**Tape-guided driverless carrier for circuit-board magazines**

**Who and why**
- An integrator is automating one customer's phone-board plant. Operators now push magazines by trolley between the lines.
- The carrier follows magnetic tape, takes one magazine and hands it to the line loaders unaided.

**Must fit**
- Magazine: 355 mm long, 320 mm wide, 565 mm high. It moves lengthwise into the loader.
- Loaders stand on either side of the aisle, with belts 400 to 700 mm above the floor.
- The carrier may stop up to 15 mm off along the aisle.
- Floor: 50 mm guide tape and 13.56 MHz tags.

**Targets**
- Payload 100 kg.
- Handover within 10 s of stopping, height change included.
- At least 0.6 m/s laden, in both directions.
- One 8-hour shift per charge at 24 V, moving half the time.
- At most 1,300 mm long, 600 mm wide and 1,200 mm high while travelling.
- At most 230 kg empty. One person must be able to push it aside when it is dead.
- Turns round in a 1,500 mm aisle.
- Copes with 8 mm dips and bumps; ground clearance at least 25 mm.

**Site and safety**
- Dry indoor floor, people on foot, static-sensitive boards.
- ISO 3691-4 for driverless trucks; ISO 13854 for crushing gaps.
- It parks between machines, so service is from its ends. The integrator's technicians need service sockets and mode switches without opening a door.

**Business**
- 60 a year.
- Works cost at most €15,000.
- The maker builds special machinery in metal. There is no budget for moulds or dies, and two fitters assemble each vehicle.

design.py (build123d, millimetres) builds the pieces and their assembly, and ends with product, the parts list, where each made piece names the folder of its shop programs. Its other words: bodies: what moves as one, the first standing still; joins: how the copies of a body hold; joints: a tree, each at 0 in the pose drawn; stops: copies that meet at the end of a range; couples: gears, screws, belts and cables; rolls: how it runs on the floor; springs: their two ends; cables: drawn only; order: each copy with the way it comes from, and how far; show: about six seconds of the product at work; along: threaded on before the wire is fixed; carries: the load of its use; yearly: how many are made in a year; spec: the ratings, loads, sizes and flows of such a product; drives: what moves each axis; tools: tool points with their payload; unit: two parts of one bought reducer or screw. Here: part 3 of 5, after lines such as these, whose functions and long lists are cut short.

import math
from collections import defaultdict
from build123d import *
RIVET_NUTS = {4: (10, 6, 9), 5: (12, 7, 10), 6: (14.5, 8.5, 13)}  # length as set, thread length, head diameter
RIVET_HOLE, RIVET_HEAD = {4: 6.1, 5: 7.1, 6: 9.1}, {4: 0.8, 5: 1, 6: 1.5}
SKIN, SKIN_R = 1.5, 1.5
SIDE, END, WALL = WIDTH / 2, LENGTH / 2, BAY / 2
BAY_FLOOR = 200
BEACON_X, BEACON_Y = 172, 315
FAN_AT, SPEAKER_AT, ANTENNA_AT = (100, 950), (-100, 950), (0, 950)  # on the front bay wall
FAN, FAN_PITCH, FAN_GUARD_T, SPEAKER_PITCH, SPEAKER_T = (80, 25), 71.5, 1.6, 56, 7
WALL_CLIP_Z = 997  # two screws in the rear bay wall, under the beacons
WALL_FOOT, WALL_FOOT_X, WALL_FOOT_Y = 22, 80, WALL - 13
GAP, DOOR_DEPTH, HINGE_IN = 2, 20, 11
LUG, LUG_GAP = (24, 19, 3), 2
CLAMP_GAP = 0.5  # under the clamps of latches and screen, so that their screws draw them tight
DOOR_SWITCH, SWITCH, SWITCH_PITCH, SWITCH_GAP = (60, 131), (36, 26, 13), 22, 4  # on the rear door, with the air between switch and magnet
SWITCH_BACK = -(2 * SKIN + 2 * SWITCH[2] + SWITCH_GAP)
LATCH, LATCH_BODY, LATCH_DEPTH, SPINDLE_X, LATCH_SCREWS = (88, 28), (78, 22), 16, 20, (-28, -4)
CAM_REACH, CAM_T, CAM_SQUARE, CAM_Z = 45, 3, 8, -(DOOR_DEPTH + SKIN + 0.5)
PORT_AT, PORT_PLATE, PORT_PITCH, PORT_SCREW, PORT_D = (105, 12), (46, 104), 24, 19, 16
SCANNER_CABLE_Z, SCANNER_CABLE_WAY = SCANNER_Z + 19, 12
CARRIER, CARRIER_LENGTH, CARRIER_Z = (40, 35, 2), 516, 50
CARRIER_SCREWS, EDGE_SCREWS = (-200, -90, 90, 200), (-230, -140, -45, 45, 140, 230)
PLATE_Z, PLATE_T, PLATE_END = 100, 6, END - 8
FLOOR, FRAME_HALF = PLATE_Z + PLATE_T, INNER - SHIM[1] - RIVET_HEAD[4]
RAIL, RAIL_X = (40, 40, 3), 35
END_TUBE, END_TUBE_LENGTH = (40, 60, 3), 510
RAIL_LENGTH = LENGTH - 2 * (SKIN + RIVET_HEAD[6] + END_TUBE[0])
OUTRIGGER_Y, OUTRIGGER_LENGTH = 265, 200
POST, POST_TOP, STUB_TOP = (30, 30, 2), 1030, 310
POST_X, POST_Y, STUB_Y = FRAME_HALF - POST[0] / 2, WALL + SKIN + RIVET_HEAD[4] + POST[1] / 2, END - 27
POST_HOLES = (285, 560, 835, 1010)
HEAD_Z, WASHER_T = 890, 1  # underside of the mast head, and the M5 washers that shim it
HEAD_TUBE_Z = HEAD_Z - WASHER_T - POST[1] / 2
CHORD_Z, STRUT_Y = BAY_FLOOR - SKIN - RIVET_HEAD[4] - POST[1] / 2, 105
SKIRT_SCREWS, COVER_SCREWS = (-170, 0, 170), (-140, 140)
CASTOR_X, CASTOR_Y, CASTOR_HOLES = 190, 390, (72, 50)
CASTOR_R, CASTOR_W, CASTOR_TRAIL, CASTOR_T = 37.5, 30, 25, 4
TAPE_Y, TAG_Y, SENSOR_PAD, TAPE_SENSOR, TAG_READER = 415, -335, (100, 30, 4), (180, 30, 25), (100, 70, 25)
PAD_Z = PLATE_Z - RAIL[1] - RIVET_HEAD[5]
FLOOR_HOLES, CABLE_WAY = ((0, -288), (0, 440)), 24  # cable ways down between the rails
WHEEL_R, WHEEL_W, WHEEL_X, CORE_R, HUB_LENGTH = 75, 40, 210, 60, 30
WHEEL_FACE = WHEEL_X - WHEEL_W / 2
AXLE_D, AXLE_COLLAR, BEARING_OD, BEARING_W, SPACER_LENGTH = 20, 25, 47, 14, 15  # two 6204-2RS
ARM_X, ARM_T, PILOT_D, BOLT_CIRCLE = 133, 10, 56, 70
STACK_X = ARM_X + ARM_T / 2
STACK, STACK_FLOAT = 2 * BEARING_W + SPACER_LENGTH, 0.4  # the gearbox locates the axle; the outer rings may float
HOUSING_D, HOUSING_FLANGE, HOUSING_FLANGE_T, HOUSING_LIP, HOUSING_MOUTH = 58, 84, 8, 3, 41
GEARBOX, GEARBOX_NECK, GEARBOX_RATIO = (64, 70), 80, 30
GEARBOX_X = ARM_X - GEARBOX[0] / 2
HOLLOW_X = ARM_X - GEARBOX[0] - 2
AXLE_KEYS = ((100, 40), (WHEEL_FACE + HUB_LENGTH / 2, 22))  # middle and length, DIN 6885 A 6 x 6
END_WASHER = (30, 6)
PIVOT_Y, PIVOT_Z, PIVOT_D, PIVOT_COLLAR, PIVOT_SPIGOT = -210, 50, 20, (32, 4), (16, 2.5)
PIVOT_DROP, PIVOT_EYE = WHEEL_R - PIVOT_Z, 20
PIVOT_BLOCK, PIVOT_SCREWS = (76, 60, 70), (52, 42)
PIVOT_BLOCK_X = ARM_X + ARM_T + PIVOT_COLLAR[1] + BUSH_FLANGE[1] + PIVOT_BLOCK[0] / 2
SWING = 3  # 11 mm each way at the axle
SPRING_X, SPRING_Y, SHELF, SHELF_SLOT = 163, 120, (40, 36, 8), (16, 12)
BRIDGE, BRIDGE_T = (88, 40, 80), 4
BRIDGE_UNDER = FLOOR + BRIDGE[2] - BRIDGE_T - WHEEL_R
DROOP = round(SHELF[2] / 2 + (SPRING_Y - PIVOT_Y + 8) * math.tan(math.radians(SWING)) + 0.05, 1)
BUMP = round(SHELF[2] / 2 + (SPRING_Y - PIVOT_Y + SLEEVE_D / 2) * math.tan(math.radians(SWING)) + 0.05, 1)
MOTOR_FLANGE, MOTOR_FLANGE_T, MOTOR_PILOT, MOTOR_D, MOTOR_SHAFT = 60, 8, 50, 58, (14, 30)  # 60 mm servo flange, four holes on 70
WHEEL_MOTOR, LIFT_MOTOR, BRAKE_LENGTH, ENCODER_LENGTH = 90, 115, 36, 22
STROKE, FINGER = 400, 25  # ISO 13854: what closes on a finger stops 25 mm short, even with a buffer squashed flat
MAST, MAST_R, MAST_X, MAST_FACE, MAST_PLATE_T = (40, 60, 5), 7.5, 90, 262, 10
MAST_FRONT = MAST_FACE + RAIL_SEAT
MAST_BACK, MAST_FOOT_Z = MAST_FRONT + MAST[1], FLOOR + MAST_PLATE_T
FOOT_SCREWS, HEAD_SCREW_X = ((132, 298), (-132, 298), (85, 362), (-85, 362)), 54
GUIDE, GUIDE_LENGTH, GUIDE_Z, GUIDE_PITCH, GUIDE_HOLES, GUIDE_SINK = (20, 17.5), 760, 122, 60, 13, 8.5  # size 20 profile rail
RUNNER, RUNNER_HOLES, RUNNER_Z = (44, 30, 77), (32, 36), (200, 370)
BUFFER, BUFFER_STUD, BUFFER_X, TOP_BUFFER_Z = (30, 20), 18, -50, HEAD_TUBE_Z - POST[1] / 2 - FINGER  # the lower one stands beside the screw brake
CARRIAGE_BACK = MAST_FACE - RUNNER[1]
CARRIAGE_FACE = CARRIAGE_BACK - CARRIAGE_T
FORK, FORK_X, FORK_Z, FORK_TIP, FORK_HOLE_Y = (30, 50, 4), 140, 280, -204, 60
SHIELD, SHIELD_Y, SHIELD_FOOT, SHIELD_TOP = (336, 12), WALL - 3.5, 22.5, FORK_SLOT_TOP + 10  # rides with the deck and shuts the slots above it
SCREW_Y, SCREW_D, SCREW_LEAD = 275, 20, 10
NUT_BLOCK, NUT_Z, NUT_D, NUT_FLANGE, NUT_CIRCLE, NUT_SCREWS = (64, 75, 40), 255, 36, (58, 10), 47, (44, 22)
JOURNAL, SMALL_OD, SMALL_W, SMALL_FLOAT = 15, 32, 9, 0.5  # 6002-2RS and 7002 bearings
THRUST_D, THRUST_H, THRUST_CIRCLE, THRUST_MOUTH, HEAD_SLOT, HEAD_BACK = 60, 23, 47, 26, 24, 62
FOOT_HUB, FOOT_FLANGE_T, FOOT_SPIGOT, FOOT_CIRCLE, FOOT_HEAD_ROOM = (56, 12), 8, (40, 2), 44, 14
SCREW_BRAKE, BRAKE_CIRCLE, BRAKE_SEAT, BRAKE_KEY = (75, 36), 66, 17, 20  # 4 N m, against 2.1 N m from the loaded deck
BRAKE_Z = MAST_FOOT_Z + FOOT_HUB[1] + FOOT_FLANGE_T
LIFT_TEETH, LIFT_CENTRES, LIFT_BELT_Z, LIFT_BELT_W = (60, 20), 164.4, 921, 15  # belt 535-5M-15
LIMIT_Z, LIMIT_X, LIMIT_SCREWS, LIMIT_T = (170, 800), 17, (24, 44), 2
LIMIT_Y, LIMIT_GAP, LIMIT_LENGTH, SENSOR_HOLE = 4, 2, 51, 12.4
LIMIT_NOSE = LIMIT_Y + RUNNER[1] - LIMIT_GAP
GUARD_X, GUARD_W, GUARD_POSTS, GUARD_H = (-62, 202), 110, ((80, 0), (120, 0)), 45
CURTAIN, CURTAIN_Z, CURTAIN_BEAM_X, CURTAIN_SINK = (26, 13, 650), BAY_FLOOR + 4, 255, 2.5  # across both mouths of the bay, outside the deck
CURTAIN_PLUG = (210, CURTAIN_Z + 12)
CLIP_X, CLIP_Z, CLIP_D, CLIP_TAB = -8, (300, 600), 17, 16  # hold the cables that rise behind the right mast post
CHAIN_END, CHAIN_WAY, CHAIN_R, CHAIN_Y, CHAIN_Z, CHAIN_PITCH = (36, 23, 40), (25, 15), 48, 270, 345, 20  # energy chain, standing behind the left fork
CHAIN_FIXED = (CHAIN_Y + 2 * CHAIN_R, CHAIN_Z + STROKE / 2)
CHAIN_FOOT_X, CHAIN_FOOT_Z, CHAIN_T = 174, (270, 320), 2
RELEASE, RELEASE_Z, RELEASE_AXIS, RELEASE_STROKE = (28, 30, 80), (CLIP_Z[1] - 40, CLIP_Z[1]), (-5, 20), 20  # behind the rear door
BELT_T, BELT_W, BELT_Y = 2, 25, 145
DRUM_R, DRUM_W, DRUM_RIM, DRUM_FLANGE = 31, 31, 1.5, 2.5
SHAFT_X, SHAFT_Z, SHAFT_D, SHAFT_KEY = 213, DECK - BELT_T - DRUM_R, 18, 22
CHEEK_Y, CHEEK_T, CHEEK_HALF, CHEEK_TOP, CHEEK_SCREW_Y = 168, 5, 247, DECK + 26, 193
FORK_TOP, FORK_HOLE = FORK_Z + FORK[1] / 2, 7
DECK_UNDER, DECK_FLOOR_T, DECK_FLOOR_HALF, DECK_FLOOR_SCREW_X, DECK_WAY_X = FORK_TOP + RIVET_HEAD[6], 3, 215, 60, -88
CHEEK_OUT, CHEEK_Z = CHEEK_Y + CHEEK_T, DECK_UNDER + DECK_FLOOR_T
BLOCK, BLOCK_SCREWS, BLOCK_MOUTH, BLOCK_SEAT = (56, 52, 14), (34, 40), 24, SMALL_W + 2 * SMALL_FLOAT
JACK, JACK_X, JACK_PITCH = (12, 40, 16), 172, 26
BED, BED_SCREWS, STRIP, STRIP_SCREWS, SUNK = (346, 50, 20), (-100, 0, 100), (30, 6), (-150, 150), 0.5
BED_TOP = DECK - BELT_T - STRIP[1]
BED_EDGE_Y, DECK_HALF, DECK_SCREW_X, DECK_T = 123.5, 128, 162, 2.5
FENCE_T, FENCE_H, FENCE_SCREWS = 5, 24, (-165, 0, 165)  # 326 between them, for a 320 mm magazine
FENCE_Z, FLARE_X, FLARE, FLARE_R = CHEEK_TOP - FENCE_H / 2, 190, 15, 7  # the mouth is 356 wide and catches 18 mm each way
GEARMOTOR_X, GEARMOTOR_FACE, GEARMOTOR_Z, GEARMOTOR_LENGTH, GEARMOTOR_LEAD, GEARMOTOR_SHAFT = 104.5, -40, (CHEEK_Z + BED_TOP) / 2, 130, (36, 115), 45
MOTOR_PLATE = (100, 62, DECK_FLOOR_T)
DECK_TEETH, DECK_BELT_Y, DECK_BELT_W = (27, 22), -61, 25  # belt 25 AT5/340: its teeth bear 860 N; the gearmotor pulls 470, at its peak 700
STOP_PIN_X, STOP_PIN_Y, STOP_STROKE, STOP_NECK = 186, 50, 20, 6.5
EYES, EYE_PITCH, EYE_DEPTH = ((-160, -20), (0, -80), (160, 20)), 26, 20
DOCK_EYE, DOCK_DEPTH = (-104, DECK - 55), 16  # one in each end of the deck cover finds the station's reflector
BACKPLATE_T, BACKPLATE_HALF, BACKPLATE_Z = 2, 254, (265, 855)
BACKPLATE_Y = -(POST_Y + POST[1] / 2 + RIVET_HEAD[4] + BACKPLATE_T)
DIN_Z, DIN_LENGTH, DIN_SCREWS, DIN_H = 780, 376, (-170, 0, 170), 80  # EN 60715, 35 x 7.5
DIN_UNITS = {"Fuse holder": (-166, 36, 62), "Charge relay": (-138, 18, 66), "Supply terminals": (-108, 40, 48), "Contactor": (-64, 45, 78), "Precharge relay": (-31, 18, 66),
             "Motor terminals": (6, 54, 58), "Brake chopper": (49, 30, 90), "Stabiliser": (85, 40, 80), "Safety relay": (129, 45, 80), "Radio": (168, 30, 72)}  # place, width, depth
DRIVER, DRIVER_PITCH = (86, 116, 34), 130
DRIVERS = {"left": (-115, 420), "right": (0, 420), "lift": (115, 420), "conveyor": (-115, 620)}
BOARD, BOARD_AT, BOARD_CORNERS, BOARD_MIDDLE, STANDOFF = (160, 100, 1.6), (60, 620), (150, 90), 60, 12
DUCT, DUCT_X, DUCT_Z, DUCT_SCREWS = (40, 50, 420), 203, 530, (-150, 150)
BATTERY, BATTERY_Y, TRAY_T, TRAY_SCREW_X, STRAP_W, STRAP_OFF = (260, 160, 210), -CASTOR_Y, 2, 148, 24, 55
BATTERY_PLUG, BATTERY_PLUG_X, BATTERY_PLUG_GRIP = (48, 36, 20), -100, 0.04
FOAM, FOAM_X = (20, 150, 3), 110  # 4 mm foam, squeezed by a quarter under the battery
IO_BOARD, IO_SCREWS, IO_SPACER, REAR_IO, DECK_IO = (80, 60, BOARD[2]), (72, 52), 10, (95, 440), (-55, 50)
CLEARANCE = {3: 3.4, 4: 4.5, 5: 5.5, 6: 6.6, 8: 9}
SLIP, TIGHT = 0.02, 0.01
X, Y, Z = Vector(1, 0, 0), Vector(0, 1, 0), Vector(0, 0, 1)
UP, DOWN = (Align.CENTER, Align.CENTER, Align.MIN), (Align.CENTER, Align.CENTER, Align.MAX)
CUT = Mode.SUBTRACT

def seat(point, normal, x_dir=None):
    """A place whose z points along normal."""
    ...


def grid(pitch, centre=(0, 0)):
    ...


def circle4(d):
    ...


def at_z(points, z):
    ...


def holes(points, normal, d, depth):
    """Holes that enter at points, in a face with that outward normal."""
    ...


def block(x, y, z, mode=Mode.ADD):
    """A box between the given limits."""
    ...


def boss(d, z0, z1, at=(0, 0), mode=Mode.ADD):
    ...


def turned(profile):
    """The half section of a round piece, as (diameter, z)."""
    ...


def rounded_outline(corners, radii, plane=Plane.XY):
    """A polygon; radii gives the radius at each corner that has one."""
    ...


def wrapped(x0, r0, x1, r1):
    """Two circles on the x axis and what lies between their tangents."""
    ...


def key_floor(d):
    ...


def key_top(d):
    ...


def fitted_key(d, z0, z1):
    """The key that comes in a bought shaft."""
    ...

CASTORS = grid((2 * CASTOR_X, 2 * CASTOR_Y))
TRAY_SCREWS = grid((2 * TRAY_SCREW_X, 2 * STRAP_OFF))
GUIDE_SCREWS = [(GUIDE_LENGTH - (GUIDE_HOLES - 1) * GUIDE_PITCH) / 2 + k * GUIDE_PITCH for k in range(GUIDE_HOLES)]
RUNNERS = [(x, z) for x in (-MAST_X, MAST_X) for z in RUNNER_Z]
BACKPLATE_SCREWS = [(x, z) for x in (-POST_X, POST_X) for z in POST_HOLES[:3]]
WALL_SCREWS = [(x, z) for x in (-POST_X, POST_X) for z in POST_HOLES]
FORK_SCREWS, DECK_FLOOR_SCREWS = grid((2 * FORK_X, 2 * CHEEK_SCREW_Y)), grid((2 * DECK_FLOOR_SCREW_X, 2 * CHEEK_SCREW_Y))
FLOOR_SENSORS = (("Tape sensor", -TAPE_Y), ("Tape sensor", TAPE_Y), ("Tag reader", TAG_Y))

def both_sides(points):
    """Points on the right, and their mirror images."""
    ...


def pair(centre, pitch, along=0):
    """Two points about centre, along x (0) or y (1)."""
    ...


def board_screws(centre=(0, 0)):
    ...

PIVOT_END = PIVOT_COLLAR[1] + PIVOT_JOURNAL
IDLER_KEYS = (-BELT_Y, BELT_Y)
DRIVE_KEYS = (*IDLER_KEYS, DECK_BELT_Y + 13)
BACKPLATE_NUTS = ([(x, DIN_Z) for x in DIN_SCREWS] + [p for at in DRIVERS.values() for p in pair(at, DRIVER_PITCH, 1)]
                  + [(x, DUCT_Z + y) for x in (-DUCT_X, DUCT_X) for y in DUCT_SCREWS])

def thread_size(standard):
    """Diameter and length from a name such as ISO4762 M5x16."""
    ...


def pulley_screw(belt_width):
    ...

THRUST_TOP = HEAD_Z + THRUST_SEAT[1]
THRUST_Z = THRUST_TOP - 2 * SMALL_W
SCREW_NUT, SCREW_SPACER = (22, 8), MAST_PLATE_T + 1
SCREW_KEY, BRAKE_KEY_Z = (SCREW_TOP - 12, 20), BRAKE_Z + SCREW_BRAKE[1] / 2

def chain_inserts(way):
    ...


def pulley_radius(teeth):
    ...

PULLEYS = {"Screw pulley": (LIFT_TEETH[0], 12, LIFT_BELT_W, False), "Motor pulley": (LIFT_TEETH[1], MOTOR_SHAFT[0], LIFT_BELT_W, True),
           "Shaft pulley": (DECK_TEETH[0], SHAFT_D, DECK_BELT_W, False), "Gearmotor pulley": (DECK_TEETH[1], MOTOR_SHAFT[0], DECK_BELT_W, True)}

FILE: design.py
def belt(r0, r1, centres, t, width):
    with BuildPart() as band:
        extrude(wrapped(0, r0 + t, centres, r1 + t), amount=width / 2, both=True)
        extrude(wrapped(0, r0, centres, r1), amount=width / 2, both=True, mode=CUT)
    return band.part


def make_lift_belt():
    return belt(*map(pulley_radius, LIFT_TEETH), LIFT_CENTRES, 1.5, LIFT_BELT_W)


DECK_DRIVE = Vector(GEARMOTOR_X - SHAFT_X, 0, GEARMOTOR_Z - SHAFT_Z)


def make_deck_belt():
    return belt(*map(pulley_radius, DECK_TEETH), DECK_DRIVE.length, 1.5, DECK_BELT_W)


def make_conveyor_belt():
    return belt(DRUM_R, DRUM_R, 2 * SHAFT_X, BELT_T, BELT_W)


def make_gearmotor_case():
    """The flange lies on z = 0 and the shaft points along +z; the plug stands toward -x."""
    out, back = GEARMOTOR_LEAD
    with BuildPart() as case:
        with BuildSketch():
            RectangleRounded(MOTOR_FLANGE, MOTOR_FLANGE, 3)
        extrude(amount=-64)
        boss(MOTOR_PILOT - SLIP, 0, 3)
        boss(MOTOR_D, -GEARMOTOR_LENGTH, -64)
        block((-out, 0), (-7, 7), (-back - 8, 8 - back))
        boss(MOTOR_SHAFT[0] + 0.1, -30, 3, mode=CUT)
        holes(at_z(circle4(BOLT_CIRCLE), 0), Z, 5, 11)
    return case.part


def make_gearmotor_shaft():
    d, out = MOTOR_SHAFT[0], GEARMOTOR_SHAFT
    with BuildPart() as shaft:
        boss(d, -29.95, out)
        fitted_key(d, 8, out - 2)
    return shaft.part


def make_lift_buffer():
    with BuildPart() as buffer:
        boss(BUFFER[0], 0, BUFFER[1])
        fillet(buffer.edges().sort_by(Axis.Z)[-1], 2)
        boss(6, -BUFFER_STUD, 0)
    return buffer.part


def make_limit_switch():
    """Senses the carriage plate across a gap, without touching it."""
    with BuildPart() as sensor:
        boss(12, LIMIT_NOSE - LIMIT_LENGTH, LIMIT_NOSE)
    return sensor.part


CURTAIN_SCREWS = POST_HOLES[:3]


def light_curtain(k):
    """In the coordinates of a bay wall, at its edge k * x. The wall's own screws hold it; its lead leaves by the back of the foot."""
    (w, t, h), (plug_x, plug_z), edge = CURTAIN, CURTAIN_PLUG, SIDE - 0.5
    with BuildPart() as bar:
        block((k * (edge - w), k * edge), (0, t), (CURTAIN_Z, CURTAIN_Z + h))
        block((k * (plug_x - 12), k * edge), (0, t), (CURTAIN_Z, 2 * plug_z - CURTAIN_Z))
        block((k * (CURTAIN_BEAM_X - 2.5), k * (CURTAIN_BEAM_X + 2.5)), (t - 1, t), (CURTAIN_Z + 3, CURTAIN_Z + h - 3), CUT)  # lens window
        holes([(k * plug_x, 0, plug_z)], -Y, SCANNER_CABLE_WAY + 6, 2)  # room for the bush in the wall
        for d, depth in ((CLEARANCE[4], t), (8.5, CURTAIN_SINK)):
            holes([(k * POST_X, t, z) for z in CURTAIN_SCREWS], Y, d, depth)
    return bar.part


def make_curtain_sender():
    return light_curtain(-1)


def make_curtain_receiver():
    return light_curtain(1)


def make_stop_solenoid():
    """Hangs under the deck cover, whose underside is z = 0."""
    with BuildPart() as body:
        boss(25, -56, 0)
        boss(PORT_D, 0, STOP_NECK)
        boss(14.1, -32 - STOP_STROKE, -12, mode=CUT)
        boss(10.1, -12, STOP_NECK, mode=CUT)
    return body.part


def make_stop_pin():
    with BuildPart() as pin:
        boss(10, -12, STOP_STROKE + STOP_NECK)
        fillet(pin.edges().sort_by(Axis.Z)[-1], 2)
        boss(14, -32, -12)
    return pin.part


def photo_eye(depth):
    with BuildPart() as sensor:
        Box(12, EYE_PITCH + 8, depth, align=DOWN)
        for y in (-3.5, 3.5):
            boss(6, 0, 1, (0, y))
        holes(at_z(pair((0, 0), EYE_PITCH, 1), 0), Z, 3, 7)
    return sensor.part


def make_load_sensor():
    return photo_eye(EYE_DEPTH)


def make_dock_sensor():
    return photo_eye(DOCK_DEPTH)


# ================================================================ bought electrics
def make_din_rail():
    half = [(13.5, 0), (13.5, 6.5), (17.5, 6.5), (17.5, 7.5), (12.5, 7.5), (12.5, 1)]
    with BuildPart() as rail:
        extrude(rounded_outline(half + [(-y, z) for y, z in half[::-1]], [], Plane.YZ), amount=DIN_LENGTH / 2, both=True)
        holes([(x, 0, 1) for x in DIN_SCREWS], Z, CLEARANCE[4], 1)
    return rail.part


DIN_SHOULDER = 42


def make_din_unit(name):
    """A stepped housing whose two sprung hooks snap behind the rail's flanges."""
    _, width, depth = DIN_UNITS[name]
    half = [(17.5, 7.5), (17.5, 6.5), (16.9, 6.5), (17.9, 4), (18.7, 4), (18.7, 20), (20, 20), (20, 4), (DIN_H / 2, 4), (DIN_H / 2, DIN_SHOULDER), (22.5, DIN_SHOULDER), (22.5, depth)]
    with BuildPart() as unit:
        extrude(rounded_outline(half + [(-y, z) for y, z in half[::-1]], [], Plane.YZ), amount=width / 2, both=True)
        poles = max(1, int(width // 10))
        holes([((k - (poles - 1) / 2) * 9, y, DIN_SHOULDER) for k in range(poles) for y in (-32, 32)], Z, 6, 3)  # terminal screws
    return unit.part


def make_motor_driver():
    w, h, d = DRIVER
    with BuildPart() as driver:
        Box(w, DRIVER_PITCH + 12, 3, align=UP)
        Box(w, h, d, align=UP)
        with Locations((0, 0, d)):
            with GridLocations(9, 0, 9, 1):
                Box(5, h - 20, 6, align=DOWN, mode=CUT)  # cooling fins
        holes(at_z(pair((0, 0), DRIVER_PITCH, 1), 3), Z, CLEARANCE[4], 3)
    return driver.part


def make_wire_duct():
    w, d, length = DUCT
    with BuildPart() as duct:
        Box(w, length, d, align=UP)
        block((1.5 - w / 2, w / 2 - 1.5), (-length / 2, length / 2), (2, d), CUT)
        with Locations((0, 0, 8)):
            with GridLocations(0, 20, 1, length // 20 - 2):
                Box(w, 14, d, align=UP, mode=CUT)
        holes([(0, y, 2) for y in DUCT_SCREWS], Z, CLEARANCE[4], 2)
    return duct.part


def make_battery():
    """Its only terminals lie in a shrouded socket on top, behind the pack's fuse."""
    (w, d, h), (length, width, height) = BATTERY, BATTERY_PLUG
    with BuildPart() as pack:
        Box(w, d, h, align=UP)
        fillet(pack.edges(), 4)
        block((BATTERY_PLUG_X, BATTERY_PLUG_X + length / 2 + 12), (-width / 2 - 3, width / 2 + 3), (h, h + height + 6))
        with Locations((BATTERY_PLUG_X, 0, h + 3)):
            Box(length, width, height, align=UP, mode=CUT)
        block((-55, 55), (-10, 10), (h, h + 42))  # handle
        block((-45, 45), (-10, 10), (h, h + 30), CUT)
    return pack.part


def make_battery_plug():
    # Its contact springs hold it in; drawn as a plain press fit
    length, width, height = BATTERY_PLUG
    with BuildPart() as plug:
        Box(length, width + BATTERY_PLUG_GRIP, height, align=UP)
    return plug.part


def make_foam_strip():
    with BuildPart() as strip:
        Box(*FOAM, align=UP)
    return strip.part


def make_fan():
    # Frame and impeller are drawn as one
    with BuildPart() as fan:
        with BuildSketch():
            RectangleRounded(FAN[0], FAN[0], 4)
            Circle(38, mode=CUT)
            Circle(16)
            with PolarLocations(27, 7):
                Rectangle(25, 7, rotation=20)
            with Locations(*grid((FAN_PITCH,) * 2)):
                Circle(CLEARANCE[4] / 2, mode=CUT)
        extrude(amount=FAN[1])
    return fan.part


def make_fan_guard():
    with BuildPart() as guard:
        with BuildSketch():
            for r in range(38, 5, -6):
                Circle(r + FAN_GUARD_T / 2)
                Circle(r - FAN_GUARD_T / 2, mode=CUT)
            for turn in (45, -45):
                Rectangle(FAN_PITCH * math.sqrt(2), 2 * FAN_GUARD_T, rotation=turn)
            with Locations(*grid((FAN_PITCH,) * 2)):
                Circle(4.2)
                Circle(CLEARANCE[4] / 2, mode=CUT)
        extrude(amount=FAN_GUARD_T)
    return guard.part


def make_speaker():
    t = SPEAKER_T
    with BuildPart() as speaker:
        with BuildSketch():
            RectangleRounded(66, 66, 5)
        extrude(amount=t)
        revolve(turned([(0, t), (58, t), (36, 18), (36, 26), (0, 26)]), Axis.Z)
        Cone(26, 8, 9, align=UP, mode=CUT)
        holes(at_z(grid((SPEAKER_PITCH,) * 2), t), Z, CLEARANCE[4], t)
    return speaker.part

# ================================================================ where each copy stands, in the order of assembly
# Every screw that has no lock nut is set with medium thread locker.
places, members, joins, joints, stops = defaultdict(list), defaultdict(list), [], [], []


class Stage:
    """A bench of the assembly line: it lays copies in its own frame, on its own body, and notes the order."""

    def __init__(self, frame=Location(), body="chassis", steps=None):
        self.frame, self.body, self.steps = frame, body, [] if steps is None else steps

    def within(self, frame=Location(), body=None):
        return Stage(self.frame * frame, body or self.body, self.steps)

    def aside(self, frame=Location(), body=None):
        return Stage(self.frame * frame, body or self.body)

    def point(self, p):
        return [round(v, 4) for v in (self.frame * Pos(Vector(p))).position]

    def way(self, v):
        return [round(c, 6) for c in (self.frame * Pos(Vector(v))).position - self.frame.position]

    def lay(self, piece, at=Location(), body=None):
        places[piece].append(self.frame * at)
        members[body or self.body].append(f"{piece}-{len(places[piece])}")
        return members[body or self.body][-1]

    def step(self, names, way=None, travel=0, **more):
        self.steps.append({"put": names, **({"from": self.way(way), "travel": travel} if way else {}), **more})
        return names

    def put(self, piece, at=Location(), way=None, travel=0, body=None, **more):
        return self.step([self.lay(piece, at, body)], way, travel, **more)[0]

    def each(self, piece, ats, way, travel):
        return self.step([self.lay(piece, at) for at in ats], way, travel)

    def unit(self, parts, way=None, travel=0):
        """The parts of one bought unit, each as (piece, place) or (piece, place, body)."""
        return self.step([self.lay(*part) for part in parts], way, travel)

    def screws(self, piece, points, normal, travel=None):
        return self.each(piece, [seat(p, normal) for p in points], normal, travel or thread_size(piece)[1] + 1)

    def washered(self, piece, points, normal):
        """M5 screws in slots or wide holes."""
        self.each("Washer M5", [seat(p, normal) for p in points], normal, 10)
        self.screws(piece, [Vector(p) + normal * WASHER_T for p in points], normal)

    def rivet_nuts(self, tube, d, points, normal):
        join("crimp", tube, *self.each(f"Rivet nut M{d}", [seat(p, normal) for p in points], normal, RIVET_NUTS[d][0] + 1))

    def add(self, name, group, way=None, travel=0, **more):
        self.steps.append({"group": name, "steps": group.steps})
        self.step(["@" + name], way, travel, **more)

    def joint(self, name, kind, on, at, axis, **more):
        joints.append({"name": name, "type": kind, "on": on, "moves": name, "at": self.point(at), "axis": self.way(axis), **more})


def join(how, one, *others):
    joins.extend([one, other, how] for other in others)


def stop(joint, at, one, other):
    stops.append({"joint": joint, "at": at, "between": [one, other]})


HALF_TURN = Rot(0, 0, 180)
ENDS = {"front": Location(), "rear": HALF_TURN}
SIDES = {"right": Location(), "left": HALF_TURN}


EARTH_POINT = Vector(RAIL_X + RAIL[0] / 2 + OUTRIGGER_LENGTH / 2, -OUTRIGGER_Y - RAIL[0] / 2, PLATE_Z - RAIL[1] / 2)


def weld_frame(line):
    """MIG fillet welds in a fixture. The frame is jig-drilled for its covers and powder coated as one, and then takes its rivet nuts."""
    plate = line.put("Base plate", Pos(0, 0, PLATE_Z))
    rails = line.each("Base rail", [Pos(x, 0, PLATE_Z - RAIL[1] / 2) for x in (-RAIL_X, RAIL_X)], -Z, 50)
    join("weld", plate, *rails)
    nuts = [(line, rail, 5, [(k * RAIL_X, y, PLATE_Z - RAIL[1]) for _, y in FLOOR_SENSORS], -Z) for k, rail in zip((-1, 1), rails)]
    tall, half = {}, POST[0] / 2
    for name, turn in ENDS.items():
        end = line.within(turn)
        tube = end.put("End tube", Pos(0, -(RAIL_LENGTH + END_TUBE[0]) / 2, PLATE_Z - END_TUBE[1] / 2), -Z, 70)
        join("weld", tube, plate, *rails)
        nuts.append((end, tube, 6, [(x, -RAIL_LENGTH / 2 - END_TUBE[0], CARRIER_Z) for x in CARRIER_SCREWS], -Y))
        for k in (-1, 1):
            outrigger = end.put("Outrigger", Pos(k * EARTH_POINT.X, -OUTRIGGER_Y, EARTH_POINT.Z), -Z, 50)
            join("weld", outrigger, plate, rails[end.point((k, 0, 0))[0] > 0])
            post, corner = (end.put(piece, Pos(k * POST_X, -y, FLOOR) * SIDES["right" if k > 0 else "left"], Z, 50) for piece, y in (("Tower post", POST_Y), ("Corner post", STUB_Y)))
            join("weld", plate, post, corner)
            tall.setdefault(end.point((k, 0, 0))[0] > 0, []).append(post)
            nuts += [(end, post, 4, [(k * FRAME_HALF, -POST_Y, z) for z in POST_HOLES], X * k), (end, corner, 4, [(k * FRAME_HALF, -STUB_Y, POST_HOLES[0])], X * k),
                     (end, post, 4, [(k * POST_X, half - POST_Y, z) for z in POST_HOLES], Y)]
            if name == "front":
                nuts.append((end, post, 4, [(x, -half - POST_Y, z) for x, z in BACKPLATE_SCREWS if k * x > 0], -Y))
        head = end.put("Head tube", Pos(0, -POST_Y, HEAD_TUBE_Z), -Y, 50)
        join("weld", head, *(posts[-1] for posts in tall.values()))
        if name == "front":
            nuts.append((end, outrigger, 5, [EARTH_POINT], -Y))
        else:
            join("weld", head, end.put("Buffer seat", Pos(0, -POST_Y, TOP_BUFFER_Z), -Z, 50))
    join("weld", plate, *line.each("Spring bridge", [Pos(x, SPRING_Y, FLOOR + BRIDGE[2]) for x in (-SPRING_X, SPRING_X)], Z, 50))
    join("weld", plate, line.put("Buffer seat", Pos(BUFFER_X, POST_Y, FLOOR), Z, 50))
    for name, turn in SIDES.items():
        side = line.within(turn)
        struts = side.each("Chord strut", [Pos(POST_X, y, FLOOR) for y in (-STRUT_Y, STRUT_Y)], Z, 50)
        chord = side.put("Bay chord", Pos(POST_X, 0, CHORD_Z), X, 50)
        join("weld", plate, *struts)
        join("weld", chord, *struts, *tall[name == "right"])
        nuts += [(side, chord, 4, [(FRAME_HALF, y, CHORD_Z) for y in SKIRT_SCREWS], X), (side, chord, 4, [(POST_X, y, CHORD_Z + half) for y in COVER_SCREWS], Z)]
    for stage, *row in nuts:
        stage.rivet_nuts(*row)


def fit_underside(line):
    join("press", "Base plate-1", *line.each("Cable bush", [Pos(x, y, FLOOR) for x, y in FLOOR_HOLES], Z, 10))
    for k, (x, y) in enumerate(CASTORS, 1):
        at, axle = Pos(x, y, PLATE_Z), (x, y + CASTOR_TRAIL, CASTOR_R)
        line.unit([("Castor plate", at), ("Castor fork", at, f"swivel {k}"), ("Castor wheel", seat(axle, X), f"castor {k}")], -Z, 100)
        line.screws("Cap screw M6x10", at_z(grid(CASTOR_HOLES, (x, y)), PLATE_Z - CASTOR_T), -Z)
        line.joint(f"swivel {k}", "hinge", "chassis", (x, y, PLATE_Z - 12), Z)
        line.joint(f"castor {k}", "hinge", f"swivel {k}", axle, X)
    for piece, y in FLOOR_SENSORS:
        line.put("Sensor pad", Pos(0, y, PAD_Z), -Z, 60)
        line.put(piece, Pos(0, y, PAD_Z - SENSOR_PAD[2]), -Z, 60)
        line.screws("Cap screw M5x35", at_z(pair((0, y), 2 * RAIL_X), PAD_Z - SENSOR_PAD[2] - TAPE_SENSOR[2] + 6), -Z)
    line.put("Drag strap", seat(EARTH_POINT - Y * RIVET_HEAD[5], -Y), -Y, 12)
    line.screws("Cap screw M5x16", [EARTH_POINT - Y * (RIVET_HEAD[5] + 3)], -Y)


def motor_parts(kind, length, at, rotor):
    return [(f"{kind} stator", at), (f"{kind} rotor", at, rotor), (f"{kind} brake", at * Pos(0, 0, -length)), (f"{kind} encoder", at * Pos(0, 0, -length - BRAKE_LENGTH))]


def end_washer(stage, at, normal):
    """It only holds the hub on; the keys carry the torque."""
    stage.put("End washer", seat(at, normal), normal, 10)
    stage.screws("Countersunk screw M6x20", [Vector(at) + normal * END_WASHER[1]], normal)


AXLE_LINE = seat((0, 0, 0), X, Z)
HANDS = {"right": 1, "left": -1}

def fit_drive(line, side):
    """The left unit is the right one rolled over about y, with a mirrored arm; so up is k * z in a unit."""
    k, arm, wheel, rotor = HANDS[side], f"{side} arm", f"{side} wheel", f"{side} rotor"
    roll_over = Rot(0, 90 - 90 * k, 0)
    here, motor_at, pivot_z = line.within(Pos(0, 0, WHEEL_R) * roll_over), seat((GEARBOX_X, -GEARBOX_NECK, 0), Y, X * -k), -k * PIVOT_DROP
    along = lambda x: AXLE_LINE * Pos(0, 0, x)
    key = lambda n: AXLE_LINE * seat((key_floor(AXLE_D), 0, AXLE_KEYS[n][0]), X, Z)
    outer = ARM_X + ARM_T

    unit = here.aside(body=arm)
    plate = unit.put("Swing arm" if k > 0 else "Left swing arm", seat((ARM_X, 0, 0), X))
    shelf = unit.put("Spring shelf", Pos(SPRING_X, SPRING_Y, 0), X, 20)
    join("weld", plate, shelf)

    hub = unit.aside()
    hub.put("Axle housing", along(STACK_X))
    bearing = lambda x: hub.unit([("Axle bearing outer ring", along(x)), ("Axle bearing inner ring", along(x), wheel)], -X, STACK + 5)
    first = bearing(STACK_X + STACK - BEARING_W)
    hub.put("Outer spacer", along(STACK_X + BEARING_W), -X, STACK)
    hub.put("Inner spacer", along(STACK_X + BEARING_W), -X, STACK, wheel)
    second = bearing(STACK_X)
    axle = hub.put("Axle", AXLE_LINE, X, 130, wheel)
    hub.put("Gearbox key", key(0), Z, 50, wheel)
    hub.put("Wheel key", key(1), Z, 50, wheel)
    join("press", axle, first[1], second[1])
    unit.add(f"{side} hub", hub, X, 90)

    gear = unit.aside()
    gear.unit([("Gearbox case", seat((GEARBOX_X, 0, 0), X, -Z)), ("Gearbox output", along(GEARBOX_X), wheel), ("Gearbox input", motor_at, rotor)])
    gear.unit(motor_parts("Wheel motor", WHEEL_MOTOR, motor_at, rotor), -Y, 40)
    gear.screws("Cap screw M5x20", [(GEARBOX_X + x, -GEARBOX_NECK - MOTOR_FLANGE_T, z) for x, z in circle4(BOLT_CIRCLE)], -Y)

    pivot = unit.aside(Pos(PIVOT_BLOCK_X, PIVOT_Y, pivot_z) * roll_over, "chassis")
    seat_block = pivot.put("Pivot block")
    join("press", seat_block, *[pivot.put("Pivot bush", seat(X * (n * PIVOT_BLOCK[0] / 2), X * -n), X * n, 25) for n in (-1, 1)])
    unit.put("Pivot pin", seat((outer, PIVOT_Y, pivot_z), X), X, 20)
    unit.screws("Countersunk screw M8x25", [(ARM_X, PIVOT_Y, pivot_z)], -X)
    unit.add(f"{side} pivot", pivot, X, 90)
    end_washer(unit, (outer + PIVOT_END, PIVOT_Y, pivot_z), X)

    unit.add(f"{side} gearmotor", gear, -X, 80)
    unit.screws("Cap screw M5x30", [(outer + HOUSING_FLANGE_T, y, z) for y, z in circle4(BOLT_CIRCLE)], X)
    end_washer(unit.within(body=wheel), (HOLLOW_X, 0, 0), -X)
    rim = unit.aside(body=wheel)  # the tyre's seat is knurled
    join("press", rim.put("Wheel core", along(WHEEL_FACE)), rim.put("Tyre", along(WHEEL_FACE), X, 45))
    unit.add(wheel, rim, X, 50)
    end_washer(unit.within(body=wheel), (WHEEL_FACE + HUB_LENGTH, 0, 0), X)

    strut = line.within(Pos(k * SPRING_X, SPRING_Y, WHEEL_R))
    rod = strut.aside()
    sleeve_rod = rod.put("Spring rod", Pos(0, 0, (BRIDGE_UNDER - DROOP) / 2)), rod.put("Bump sleeve", Pos(0, 0, BUMP), Z, 110)
    join("press", *sleeve_rod)
    strut.add(f"{side} spring rod", rod, -Z, 160)
    strut.put("Lock nut M8", Pos(0, 0, BRIDGE_UNDER + BRIDGE_T), Z, 15)
    spring = strut.put("Suspension spring", Pos(0, 0, SHELF[2] / 2), -Z, 160)
    line.add(f"{side} drive unit", unit, -Z, 160)
    line.screws("Cap screw M6x20", at_z(grid(PIVOT_SCREWS, (k * PIVOT_BLOCK_X, PIVOT_Y)), FLOOR), Z)
    washer = strut.put("Washer M8", seat((0, 0, -DROOP), -Z), -Z, 20)
    strut.put("Lock nut M8", seat((0, 0, -DROOP - 1.6), -Z), -Z, 15)

    here.joint(arm, "hinge", "chassis", (PIVOT_BLOCK_X, PIVOT_Y, pivot_z), X * k, range=[-SWING, SWING])
    here.joint(wheel, "hinge", arm, (WHEEL_X, 0, 0), X * k)
    here.joint(rotor, "hinge", arm, (GEARBOX_X, -GEARBOX_NECK - WHEEL_MOTOR / 2, 0), Y * k)
    stop(arm, -SWING, shelf, washer)
    stop(arm, SWING, shelf, sleeve_rod[1])
    return {"copy": spring, "from": [arm, strut.point((0, 0, SHELF[2] / 2))], "to": ["chassis", strut.point((0, 0, BRIDGE_UNDER))]}


def fit_pulley(stage, piece, at, travel):
    """Keyed, with a set screw on the key."""
    hub, (_, bore, belt_width, _) = stage.within(at), PULLEYS[piece]
    hub.put(piece, Location(), Z * math.copysign(1, travel), abs(travel))
    hub.screws("Set screw M4x4", [(key_top(bore) + 4, 0, pulley_screw(belt_width))], X)


def small_bearing(stage, kind, at, body, way, travel):
    return stage.unit([(f"{kind} outer ring", at), (f"{kind} inner ring", at, body)], way, travel)


REAR_IO_AT = Pos(*REAR_IO, FLOOR + IO_SPACER)
DECK_IO_AT = seat((*DECK_IO, BED_TOP + DECK_T - STANDOFF), -Z, -X)


def fit_io_board(stage, screw):
    stage.put("IO board", Location(), Z, 30)
    stage.screws(screw, at_z(grid(IO_SCREWS), IO_BOARD[2]), Z)


LIFT_MOTOR_AT = Pos(LIFT_CENTRES, SCREW_Y, HEAD_Z)
MAST_SIDE = MAST_X - MAST[0] / 2  # the inner side of the right post
RELEASE_AT = Pos(-MAST_X, MAST_BACK, sum(RELEASE_Z) / 2)


def fit_mast(mast):
    """The rails are pushed against the shoulders of their pads, and then screwed down."""
    foot = mast.put("Mast foot", Pos(0, SCREW_Y, FLOOR))
    posts = mast.each("Mast post", [Pos(x, MAST_FRONT + MAST[1] / 2, MAST_FOOT_Z) for x in (-MAST_X, MAST_X)], Z, 20)
    join("weld", foot, *posts)
    join("weld", mast.put("Mast head", Pos(0, SCREW_Y, HEAD_Z), Z, 20), *posts)
    rails = [Pos(x, MAST_FACE, GUIDE_Z) for x in (-MAST_X, MAST_X)]
    for post, pad in zip(posts, mast.each("Rail pad", rails, -Y, 40)):
        join("weld", post, pad)
    mast.each("Guide rail", rails, -Y, 80)
    mast.screws("Cap screw M5x16", [(x, MAST_FACE - GUIDE[1] + GUIDE_SINK, GUIDE_Z + z) for x in (-MAST_X, MAST_X) for z in GUIDE_SCREWS], -Y)
    for z in RUNNER_Z:
        mast.within(body="lift").each("Guide runner", [Pos(x, MAST_FACE, z) for x in (-MAST_X, MAST_X)], Z, 780)
    for z in LIMIT_Z:
        corner = mast.within(Pos(MAST_SIDE, MAST_FACE, z))
        corner.put("Limit bracket", Location(), -X, 40)
        corner.screws("Button screw M4x8", [(-LIMIT_T, y, 0) for y in LIMIT_SCREWS], -X)
        corner.put("Limit switch", seat((-LIMIT_X, LIMIT_Y, 0), -Y), -Y, 30)
        corner.put("Sensor nut", seat((-LIMIT_X, LIMIT_Y, 0), -Y), -Y, 35)
        corner.put("Sensor nut", seat((-LIMIT_X, LIMIT_Y + LIMIT_T, 0), Y), Y, 25)
    for z in CLIP_Z:
        clip = mast.within(seat((MAST_X + CLIP_X + CLIP_TAB, MAST_BACK, z), Y))
        clip.put("Cable clip", Location(), Z, 20)
        clip.screws("Button screw M4x6", [(0, 0, 1.5)], Z)


def fit_ball_screw(mast):
    """Its screws are tightened last, with the nut run up to each end."""
    screw = mast.aside(Pos(0, SCREW_Y, 0))
    spindle, _ = screw.unit([("Ball screw", Location(), "lift screw"), ("Ball nut", Pos(0, 0, NUT_Z), "lift")])
    screw.put("Nut block", Pos(0, 0, NUT_Z), Z, 730, "lift")
    screw.within(body="lift").screws("Cap screw M6x20", at_z(circle4(NUT_CIRCLE), NUT_Z - NUT_FLANGE[1]), -Z)
    screw.put("Thrust housing", Pos(0, 0, THRUST_TOP), Z, 90)
    for k in (0, 1):
        small_bearing(screw, "Thrust bearing", Pos(0, 0, THRUST_Z + k * SMALL_W), "lift screw", Z, 80)
    screw.put("Screw spacer", Pos(0, 0, THRUST_TOP), Z, 60, "lift screw")
    screw.put("Bearing nut", Pos(0, 0, THRUST_TOP + SCREW_SPACER), Z, 60, "lift screw")
    screw.put("Brake key", seat((key_floor(BRAKE_SEAT), 0, BRAKE_KEY_Z), X, Z), X, 40, "lift screw")
    screw.unit([("Screw brake body", Pos(0, 0, BRAKE_Z)), ("Screw brake hub", Pos(0, 0, BRAKE_Z), "lift screw")], -Z, 60)
    screw.put("Foot housing", Pos(0, 0, MAST_FOOT_Z), -Z, 25)
    screw.screws("Cap screw M4x16", at_z(circle4(BRAKE_CIRCLE), BRAKE_Z - FOOT_FLANGE_T), -Z)
    join("press", spindle, small_bearing(screw, "Shaft bearing", Pos(0, 0, MAST_FOOT_Z + SMALL_FLOAT), "lift screw", -Z, 20)[1])
    mast.add("ball screw", screw, Y, 160)
    axis = mast.within(Pos(0, SCREW_Y, 0))
    axis.washered("Cap screw M5x30", at_z(circle4(THRUST_CIRCLE), THRUST_TOP - THRUST_H), -Z)
    axis.washered("Button screw M5x20", at_z(circle4(FOOT_CIRCLE), FLOOR), -Z)


def fit_chain(line):
    """The two end links of the energy chain, on their brackets."""
    line.put("Chain guide", Location(), -X, 20)
    line.screws("Button screw M4x8", [(-MAST_X - MAST[0] / 2 - SKIN, MAST_FACE + y, z) for y in LIMIT_SCREWS for z in LIMIT_Z], -X)
    fixed = line.within(Pos(-FORK_X, *CHAIN_FIXED))
    fixed.put("Chain fixed end", Location(), -X, 45)
    fixed.screws("Button screw M4x6", [p + Y * SKIN for p in chain_inserts(Y)], Y)
    moving = line.within(body="lift")
    moving.put("Chain bracket", Location(), -X, 40)
    moving.screws("Button screw M4x10", [(-CHAIN_FOOT_X, CARRIAGE_BACK + CHAIN_T, z) for z in CHAIN_FOOT_Z], Y)
    link = moving.within(Pos(-FORK_X, CHAIN_Y, CHAIN_Z))
    link.put("Chain moving end", Location(), Z, 45)
    link.screws("Button screw M4x6", [p - X * CHAIN_T for p in chain_inserts(-X)], -X)


def fit_brake_release(line):
    release, name = line.within(RELEASE_AT), "brake release"
    body, knob = release.unit([("Release body", Location()), ("Release knob", Location(), name)], Y, 60)
    line.screws("Button screw M4x35", [(CLIP_X + CLIP_TAB - MAST_X, MAST_BACK + RELEASE[1], z) for z in RELEASE_Z], Y)
    release.joint(name, "slide", "chassis", (*RELEASE_AXIS, 0), Z, range=[0, RELEASE_STROKE], holds_by=[knob, body])
    for limit in (0, RELEASE_STROKE):
        stop(name, limit, knob, body)


def fit_lift(line):
    low, high = (line.put("Lift buffer", seat((x, POST_Y, z), way), way, BUFFER_STUD + 1) for x, z, way in ((BUFFER_X, FLOOR + FINGER, Z), (0, TOP_BUFFER_Z, -Z)))
    mast = line.aside()
    fit_mast(mast)
    fit_ball_screw(mast)

    carriage = mast.aside(body="lift")
    plate = carriage.put("Carriage plate", seat((0, CARRIAGE_BACK, 0), -Y))
    forks = carriage.each("Lift fork", [Pos(x, 0, FORK_Z) for x in (-FORK_X, FORK_X)], -Y, 20)
    join("weld", plate, *forks)
    for x, fork in zip((-FORK_X, FORK_X), forks):
        carriage.rivet_nuts(fork, 6, [(x, y, FORK_TOP) for y in (-CHEEK_SCREW_Y, CHEEK_SCREW_Y)], Z)
    join("press", plate, carriage.put("Cable bush", seat((-FORK_X, CARRIAGE_BACK, FORK_Z), Y), Y, 10))
    join("press", forks[0], carriage.put("Cable bush", seat((FORK[0] / 2 - FORK_X, FORK_HOLE_Y, FORK_Z), X), X, 10))
    mast.add("carriage", carriage, -Y, 60)
    moving = mast.within(body="lift")
    moving.screws("Cap screw M5x16", [(x, CARRIAGE_FACE, z) for runner in RUNNERS for x, z in grid(RUNNER_HOLES, runner)], -Y)
    moving.screws("Cap screw M6x20", [(x, CARRIAGE_FACE, z) for x, z in grid(NUT_SCREWS, (0, NUT_Z + NUT_BLOCK[2] / 2))], -Y)

    motor = mast.within(LIFT_MOTOR_AT)
    motor.unit(motor_parts("Lift motor", LIFT_MOTOR, Location(), "lift rotor"), -Z, 40)
    motor.screws("Cap screw M5x25", at_z(circle4(BOLT_CIRCLE), -MOTOR_FLANGE_T), -Z, 200)
    motor.each("Lock nut M5", [Pos(x, y, MAST_PLATE_T) for x, y in circle4(BOLT_CIRCLE)], Z, 10)
    fit_pulley(mast.within(body="lift rotor"), "Motor pulley", seat((LIFT_CENTRES, SCREW_Y, LIFT_BELT_Z), -Z), -45)
    mast.put("Screw key", seat((key_floor(12), SCREW_Y, SCREW_KEY[0]), X, Z), X, 60, "lift screw")
    fit_pulley(mast.within(body="lift screw"), "Screw pulley", Pos(0, SCREW_Y, LIFT_BELT_Z), 35)
    mast.put("Lift belt", Pos(0, SCREW_Y, LIFT_BELT_Z), in_place="wound")  # endless: with the motor slid in, it goes round the small pulley and down over the large one

    line.add("lift", mast, path=[[0, 0, 6], [0, 730, 0]])
    line.screws("Cap screw M6x16", at_z(FOOT_SCREWS, MAST_FOOT_Z), Z)
    bolts = pair((0, POST_Y), 2 * HEAD_SCREW_X)
    line.each("Washer M5", [Pos(x, y, HEAD_Z - WASHER_T) for x, y in bolts], -Y, 30)  # as many as fill the gap
    line.screws("Cap screw M5x50", at_z(bolts, HEAD_Z + MAST_PLATE_T), Z)
    line.each("Bolt sleeve", [seat(p, -Z) for p in at_z(bolts, HEAD_Z - WASHER_T - POST[2])], -Z, 115)  # in from behind, under the upper limit switch
    line.each("Lock nut M5", [seat(p, -Z) for p in at_z(bolts, HEAD_Z - WASHER_T - POST[2] - POST[1])], -Z, 85)
    fit_chain(line)
    fit_brake_release(line)
    guard = line.within(Pos(0, SCREW_Y, HEAD_Z + MAST_PLATE_T))
    guard.each("Guard sleeve", [Pos(*p) for p in GUARD_POSTS], Z, 50)
    guard.put("Belt guard", Pos(0, 0, GUARD_H + SKIN), Z, 50)
    guard.screws("Cap screw M5x55", at_z(GUARD_POSTS, GUARD_H + SKIN), Z)
    line.each("Board spacer", [Pos(x, y, FLOOR) for x, y in grid(IO_SCREWS, REAR_IO)], Z, 20)
    fit_io_board(line.within(REAR_IO_AT), "Button screw M3x16")
    line.joint("lift", "slide", "chassis", (0, MAST_FACE - GUIDE[1] / 2, sum(RUNNER_Z) / 2), Z, range=[0, STROKE])
    line.joint("lift screw", "hinge", "chassis", (0, SCREW_Y, HEAD_Z - SMALL_W), Z)
    line.joint("lift rotor", "hinge", "chassis", (LIFT_CENTRES, SCREW_Y, HEAD_Z - LIFT_MOTOR / 2), Z)
    stop("lift", 0, plate, low)
    stop("lift", STROKE, plate, high)


def conveyor_side(deck, turn):
    side = deck.aside(turn)
    side.put("Conveyor cheek", Pos(0, CHEEK_Y, CHEEK_Z))
    side.put("Belt bed", Pos(0, CHEEK_Y, BED_TOP), -Y, 20)
    side.screws("Cap screw M6x16", [(x, CHEEK_OUT, BED_TOP - BED[2] / 2) for x in BED_SCREWS], Y)
    side.put("Wear strip", Pos(0, BELT_Y, BED_TOP), Z, 40)
    side.screws("Countersunk screw M4x16", [(x, BELT_Y, BED_TOP + STRIP[1] - SUNK) for x in STRIP_SCREWS], Z)
    side.put("Load fence", seat((0, CHEEK_Y, FENCE_Z), -Y), -Y, 60)
    side.screws("Countersunk screw M4x10", [(x, CHEEK_Y - FENCE_T + SUNK / 2, FENCE_Z) for x in FENCE_SCREWS], -Y)
    return side


SHAFTS = {"conveyor": SHAFT_X, "idler": -SHAFT_X}


def conveyor_bearings(deck, k):
    """The bearing blocks and the belt jack on the cheek at k * y; gives the inner ring for each shaft."""
    rings = []
    for body, x in SHAFTS.items():
        at = seat((x, k * CHEEK_OUT, SHAFT_Z), Y * k)
        unit = deck.aside(at)
        unit.put("Bearing block")
        _, inner = small_bearing(unit, "Shaft bearing", Pos(0, 0, SMALL_FLOAT), body, -Z, 15)
        deck.add(f"{body} bearing {'front' if k < 0 else 'rear'}", unit, Y * k, 35)
        deck.within(at).washered("Hex bolt M5x20", at_z(grid(BLOCK_SCREWS), BLOCK[2]), Z)  # a spanner reaches them from the side of the bay
        rings.append(inner)
    jack = deck.within(seat((-JACK_X, k * CHEEK_OUT, SHAFT_Z), Y * k))
    jack.put("Jack block", Location(), Z, 30)
    jack.screws("Button screw M4x20", at_z(pair((0, 0), JACK_PITCH, 1), JACK[2]), Z)
    jack.screws("Hex bolt M6x25", [(JACK_X - SHAFT_X + BLOCK[0] / 2 + 25, 0, JACK[2] / 2)], X)
    return rings


def fit_conveyor(line):
    deck = line.aside(body="lift")
    floor = deck.put("Deck floor", Pos(0, 0, DECK_UNDER))
    face = deck.within(seat((GEARMOTOR_X, GEARMOTOR_FACE, GEARMOTOR_Z), -Y))
    join("weld", floor, face.put("Motor plate", Location(), Y, 20))
    join("press", floor, deck.put("Cable bush", Pos(DECK_WAY_X, FORK_HOLE_Y, CHEEK_Z), Z, 10))
    face.unit([("Gearmotor case", Location()), ("Gearmotor shaft", Location(), "gearmotor")], -Z, 35)
    face.screws("Cap screw M5x12", at_z(circle4(BOLT_CIRCLE), MOTOR_PLATE[2]), Z)
    fit_pulley(deck.within(body="gearmotor"), "Gearmotor pulley", seat((GEARMOTOR_X, DECK_BELT_Y, GEARMOTOR_Z), -Y), 50)
    floor_screws = lambda k: deck.screws("Cap screw M5x8", [(x, y, DECK_UNDER) for x, y in DECK_FLOOR_SCREWS if k * y > 0], -Z)
    deck.add("front strand", conveyor_side(deck, HALF_TURN), -Y, 70)
    floor_screws(-1)
    front_rings, shafts = conveyor_bearings(deck, -1), []
    for body, x in SHAFTS.items():
        shaft = deck.aside(seat((x, 0, SHAFT_Z), Y, Z), body)
        key = lambda y: shaft.put("Shaft key", seat((key_floor(SHAFT_D), 0, y), X, Z), X, 40)
        shafts.append(shaft.put("Drive shaft" if body == "conveyor" else "Idler shaft"))
        if body == "conveyor":
            key(DRIVE_KEYS[-1])
            fit_pulley(shaft, "Shaft pulley", Pos(0, 0, DECK_BELT_Y), -160)
        for y in IDLER_KEYS:
            key(y)
            shaft.put("Belt drum", Pos(0, 0, y), Z * math.copysign(1, y), 60)
            shaft.each("Set screw M5x8", [seat((key_top(SHAFT_D) + 8, 0, y), X)], X, 22)
        deck.add(f"{body} shaft", shaft, Y, 380)
        deck.joint(body, "hinge", "lift", (x, 0, SHAFT_Z), Y)
    deck.put("Deck belt", seat((SHAFT_X, DECK_BELT_Y, SHAFT_Z), Y, DECK_DRIVE), in_place="wound")  # endless, looped over the shaft as that goes in
    deck.add("rear strand", conveyor_side(deck, Location()), Y, 70)
    for y in IDLER_KEYS:
        deck.put("Conveyor belt", seat((-SHAFT_X, y, SHAFT_Z), Y), in_place="wound")  # endless, looped over bed and drums as its cheek goes on
    floor_screws(1)
    for shaft, *rings in zip(shafts, front_rings, conveyor_bearings(deck, 1)):
        join("press", shaft, *rings)

    cover = deck.aside(Pos(0, 0, BED_TOP))
    join("press", cover.put("Deck cover", Pos(0, 0, DECK_T)), *cover.each("Standoff", [seat((x, y, DECK_T), -Z) for x, y in grid(IO_SCREWS, DECK_IO)], Z, 15))
    for side, x in (("left", -STOP_PIN_X), ("right", STOP_PIN_X)):
        at, pin = Pos(x, STOP_PIN_Y, 0), f"{side} stop pin"
        solenoid = cover.unit([("Stop solenoid", at), ("Stop pin", at, pin)], -Z, 90)
        cover.put("Ring nut M16", at * Pos(0, 0, DECK_T), Z, 30)
        cover.joint(pin, "slide", "lift", (x, STOP_PIN_Y, -20), Z, range=[-STOP_STROKE, 0])
        for limit in (-STOP_STROKE, 0):
            stop(pin, limit, *solenoid[::-1])
    cover.each("Load sensor", [Pos(*eye) for eye in EYES], -Z, 60)
    cover.screws("Button screw M3x8", at_z([p for eye in EYES for p in pair(eye, EYE_PITCH, 1)], DECK_T), Z)
    for k in (-1, 1):
        eye = cover.within(seat((k * (CHEEK_HALF - DECK_T), DOCK_EYE[0], DOCK_EYE[1] - BED_TOP), X * k, Z))
        eye.put("Dock sensor", Location(), -Z, 30)
        eye.screws("Button screw M3x8", at_z(pair((0, 0), EYE_PITCH, 1), DECK_T), Z)
    fit_io_board(Stage(DECK_IO_AT, cover.body, cover.steps), "Button screw M3x6")
    deck.add("deck cover", cover, Z, 100)
    deck.screws("Button screw M4x10", at_z(grid((2 * DECK_SCREW_X, 2 * BED_EDGE_Y)), BED_TOP + DECK_T), Z)

    line.add("conveyor", deck, path=[[0, 0, 585], [600, 0, 0]])  # in over the light curtains
    forks = line.within(body="lift")
    forks.put("Slot shield", Pos(0, SHIELD_Y, CHEEK_Z + CHEEK_T), path=[[15, 0, 0], [0, 0, 600]])
    forks.screws("Cap screw M6x25", [(x, y, CHEEK_Z + CHEEK_T + SKIN * (y > 0)) for x, y in FORK_SCREWS], Z)
    line.joint("gearmotor", "hinge", "lift", (GEARMOTOR_X, GEARMOTOR_FACE, GEARMOTOR_Z), Y)


BACKPLATE_AT = seat((0, BACKPLATE_Y, 0), -Y)
BOARD_Z = STANDOFF - BACKPLATE_T
BATTERY_PLUG_AT = Pos(BATTERY_PLUG_X, BATTERY_Y, FLOOR + TRAY_T + FOAM[2] + BATTERY[2] + 3)


def fit_electrics(line):
    panel = line.aside(BACKPLATE_AT)
    plate = panel.put("Backplate")
    join("press", plate, *panel.each("Standoff", [Pos(x, y, -BACKPLATE_T) for x, y in board_screws(BOARD_AT)], -Z, 15))
    join("press", plate, *panel.each("Clinch nut M4", [seat(p, -Z) for p in at_z(BACKPLATE_NUTS, -BACKPLATE_T)], -Z, 5))
    panel.put("Control board", Pos(*BOARD_AT, BOARD_Z), Z, 20)
    panel.screws("Button screw M3x6", at_z(board_screws(BOARD_AT), BOARD_Z + BOARD[2]), Z)
    rail = panel.put("DIN rail", Pos(0, DIN_Z), Z, 20)
    panel.screws("Button screw M4x6", [(x, DIN_Z, 1) for x in DIN_SCREWS], Z)
    join("snap", rail, *[panel.put(name, Pos(x, DIN_Z), Z, 20) for name, (x, _, _) in DIN_UNITS.items()])
    for name, at in DRIVERS.items():
        panel.put({"lift": "Lift driver", "conveyor": "Conveyor driver"}.get(name, "Wheel driver"), Pos(*at), Z, 50)
        panel.screws("Button screw M4x8", at_z(pair(at, DRIVER_PITCH, 1), 3), Z)
    panel.each("Wire duct", [Pos(x, DUCT_Z) for x in (-DUCT_X, DUCT_X)], Z, 50)
    panel.screws("Button screw M4x6", [(x, DUCT_Z + y, 2) for x in (-DUCT_X, DUCT_X) for y in DUCT_SCREWS], Z)
    line.add("backplate", panel, path=[[0, -40, 0], [0, 0, 800]])
    line.within(BACKPLATE_AT).screws("Button screw M4x12", at_z(BACKPLATE_SCREWS, 0), Z)

    bay = line.within(Pos(0, BATTERY_Y, FLOOR))
    join("glue", bay.put("Battery tray", Location(), Z, 220), *bay.each("Foam strip", [Pos(x, 0, TRAY_T) for x in (-FOAM_X, FOAM_X)], Z, 40))
    pack = bay.put("Battery", Pos(0, 0, TRAY_T + FOAM[2]), Z, 220)
    bay.each("Battery strap", [Pos(0, y, TRAY_T) for y in (-STRAP_OFF, STRAP_OFF)], Z, 230)
    bay.screws("Cap screw M6x10", at_z(TRAY_SCREWS, 2 * TRAY_T), Z)
    join("press", pack, line.put("Battery plug", BATTERY_PLUG_AT, -X, 30))


def panel_fitting(stage, at, parts, nut="Ring nut M22", grip=SKIN):
    """In from the front, with a ring nut behind the panel."""
    panel = stage.within(at)
    panel.unit([(part, Location()) for part in parts], Z, 45)
    panel.put(nut, seat((0, 0, -grip), -Z), -Z, 42)


def fit_bay_cover(line):
    cover = line.aside(Pos(0, 0, BAY_FLOOR))
    join("press", cover.put("Bay cover"), *cover.each("Clinch nut M4", [seat((x, y, -SKIN), -Z) for x, y in grid((2 * WALL_FOOT_X, 2 * WALL_FOOT_Y))], -Z, 5))
    line.add("bay cover", cover, Z, 850)
    line.screws("Button screw M4x12", [(x, y, BAY_FLOOR) for x in (-POST_X, POST_X) for y in COVER_SCREWS], Z)


def fit_bay_wall(line, end):
    here = line.within(ENDS[end] * Pos(0, -WALL, 0))
    wall = here.aside()
    sheet = wall.put(f"{end.title()} bay wall")
    if end == "front":
        fan, speaker = (wall.within(seat((x, -SKIN, z), -Y)) for x, z in (FAN_AT, SPEAKER_AT))
        fan.put("Fan", Location(), Z, 10)
        fan.put("Fan guard", Pos(0, 0, FAN[1]), Z, 10)
        speaker.put("Speaker", Location(), Z, 10)
        for unit, screw, pitch, grip in ((fan, "Button screw M4x35", FAN_PITCH, FAN[1] + FAN_GUARD_T), (speaker, "Button screw M4x16", SPEAKER_PITCH, SPEAKER_T)):
            unit.screws(screw, at_z(grid((pitch, pitch)), -SKIN), -Z)
            unit.each("Lock nut M4", [Pos(x, y, grip) for x, y in grid((pitch, pitch))], Z, 10)
        panel_fitting(wall, seat((ANTENNA_AT[0], 0, ANTENNA_AT[1]), Y), ["Antenna"])
    else:
        for x in (-BEACON_X, BEACON_X):
            clip = wall.within(seat((x, -SKIN, WALL_CLIP_Z), -Y, Z))
            clip.put("Cable clip", Location(), Z, 20)
            clip.screws("Button screw M4x10", [(0, 0, -SKIN)], -Z)
            clip.put("Lock nut M4", Pos(0, 0, 1.5), Z, 25)
    here.add(f"{end} bay wall", wall, Z, 850)
    join("press", sheet, *here.each("Scanner bush", [seat((x, 0, z), Y) for x, z in both_sides([CURTAIN_PLUG])], Y, 10))
    here.screws("Button screw M4x12", [(x, 0, z) for x, z in WALL_SCREWS if z not in CURTAIN_SCREWS], Y)
    for piece in ("Curtain sender", "Curtain receiver"):
        here.put(piece, Location(), Y, 30)
    here.screws("Button screw M4x25", [(x, CURTAIN[1] - CURTAIN_SINK, z) for x, z in WALL_SCREWS if z in CURTAIN_SCREWS], Y, 30)
    here.screws("Button screw M4x6", at_z(pair((0, WALL - WALL_FOOT_Y), 2 * WALL_FOOT_X), BAY_FLOOR + SKIN), Z)


def fit_latch(door, name, at):
    latch, spindle = door.within(at), Pos(SPINDLE_X, 0, 0)
    body, handle = latch.unit([("Latch body", Location()), ("Latch handle", spindle, name)], Z, 30)
    middle, back = sum(LATCH_SCREWS) / 2, -LATCH_DEPTH - CLAMP_GAP - SKIN
    latch.put("Latch clamp", seat((middle, 0, back), -Z), -Z, 25)
    latch.screws("Button screw M4x10", [(x, 0, back) for x in LATCH_SCREWS], -Z)
    latch.joint(name, "hinge", door.body, (SPINDLE_X, 0, -8), Z, range=[0, 90], holds_by=[handle, body])
    for limit in (0, 90):
        stop(name, limit, handle, body)


def fit_cam(door, name, at):
    cam = door.within(at * Pos(SPINDLE_X, 0, CAM_Z - CAM_T), name)
    cam.put("Latch cam", Location(), -Z, 10)
    cam.put("Washer M5", seat((0, 0, 0), -Z), -Z, 5)
    cam.screws("Cap screw M5x12", [(0, 0, -WASHER_T)], -Z)


def hinge_ends(size, axis):
    """The two ends of a door's hinge line, each with z outward along it and y toward the skin."""
    w, h = size
    middle, half = (Vector(HINGE_IN - w / 2, 0, -HINGE_IN), h / 2) if axis is Y else (Vector(0, h / 2 - HINGE_IN, -HINGE_IN), w / 2)
    return middle, [seat(middle + axis * (k * half), axis * k, Z.cross(axis * k)) for k in (-1, 1)]


def weld_door_frame(shell, skin, place, size, axis, lug_piece, keeper_at):
    opening = shell.within(place)
    join("weld", skin, *opening.each(lug_piece, [at * Pos(0, 0, LUG_GAP) for at in hinge_ends(size, axis)[1]], -Z, 25))
    keeper = opening.put("Door keeper", keeper_at, -Z, 25)
    join("weld", skin, keeper)
    return keeper


def fit_door_switch(opening, door):
    """The magnet rides on the door; the switch sits behind it on the shell's bracket."""
    points = pair(DOOR_SWITCH, SWITCH_PITCH)
    door.put("Door magnet", Pos(*DOOR_SWITCH, -SKIN), -Z, 20)
    door.screws("Button screw M4x8", at_z(points, 0), Z)
    opening.put("Door switch", seat((*DOOR_SWITCH, SWITCH_BACK + SKIN), -Z), Z, 60)
    opening.screws("Button screw M4x8", at_z(points, SWITCH_BACK), -Z)
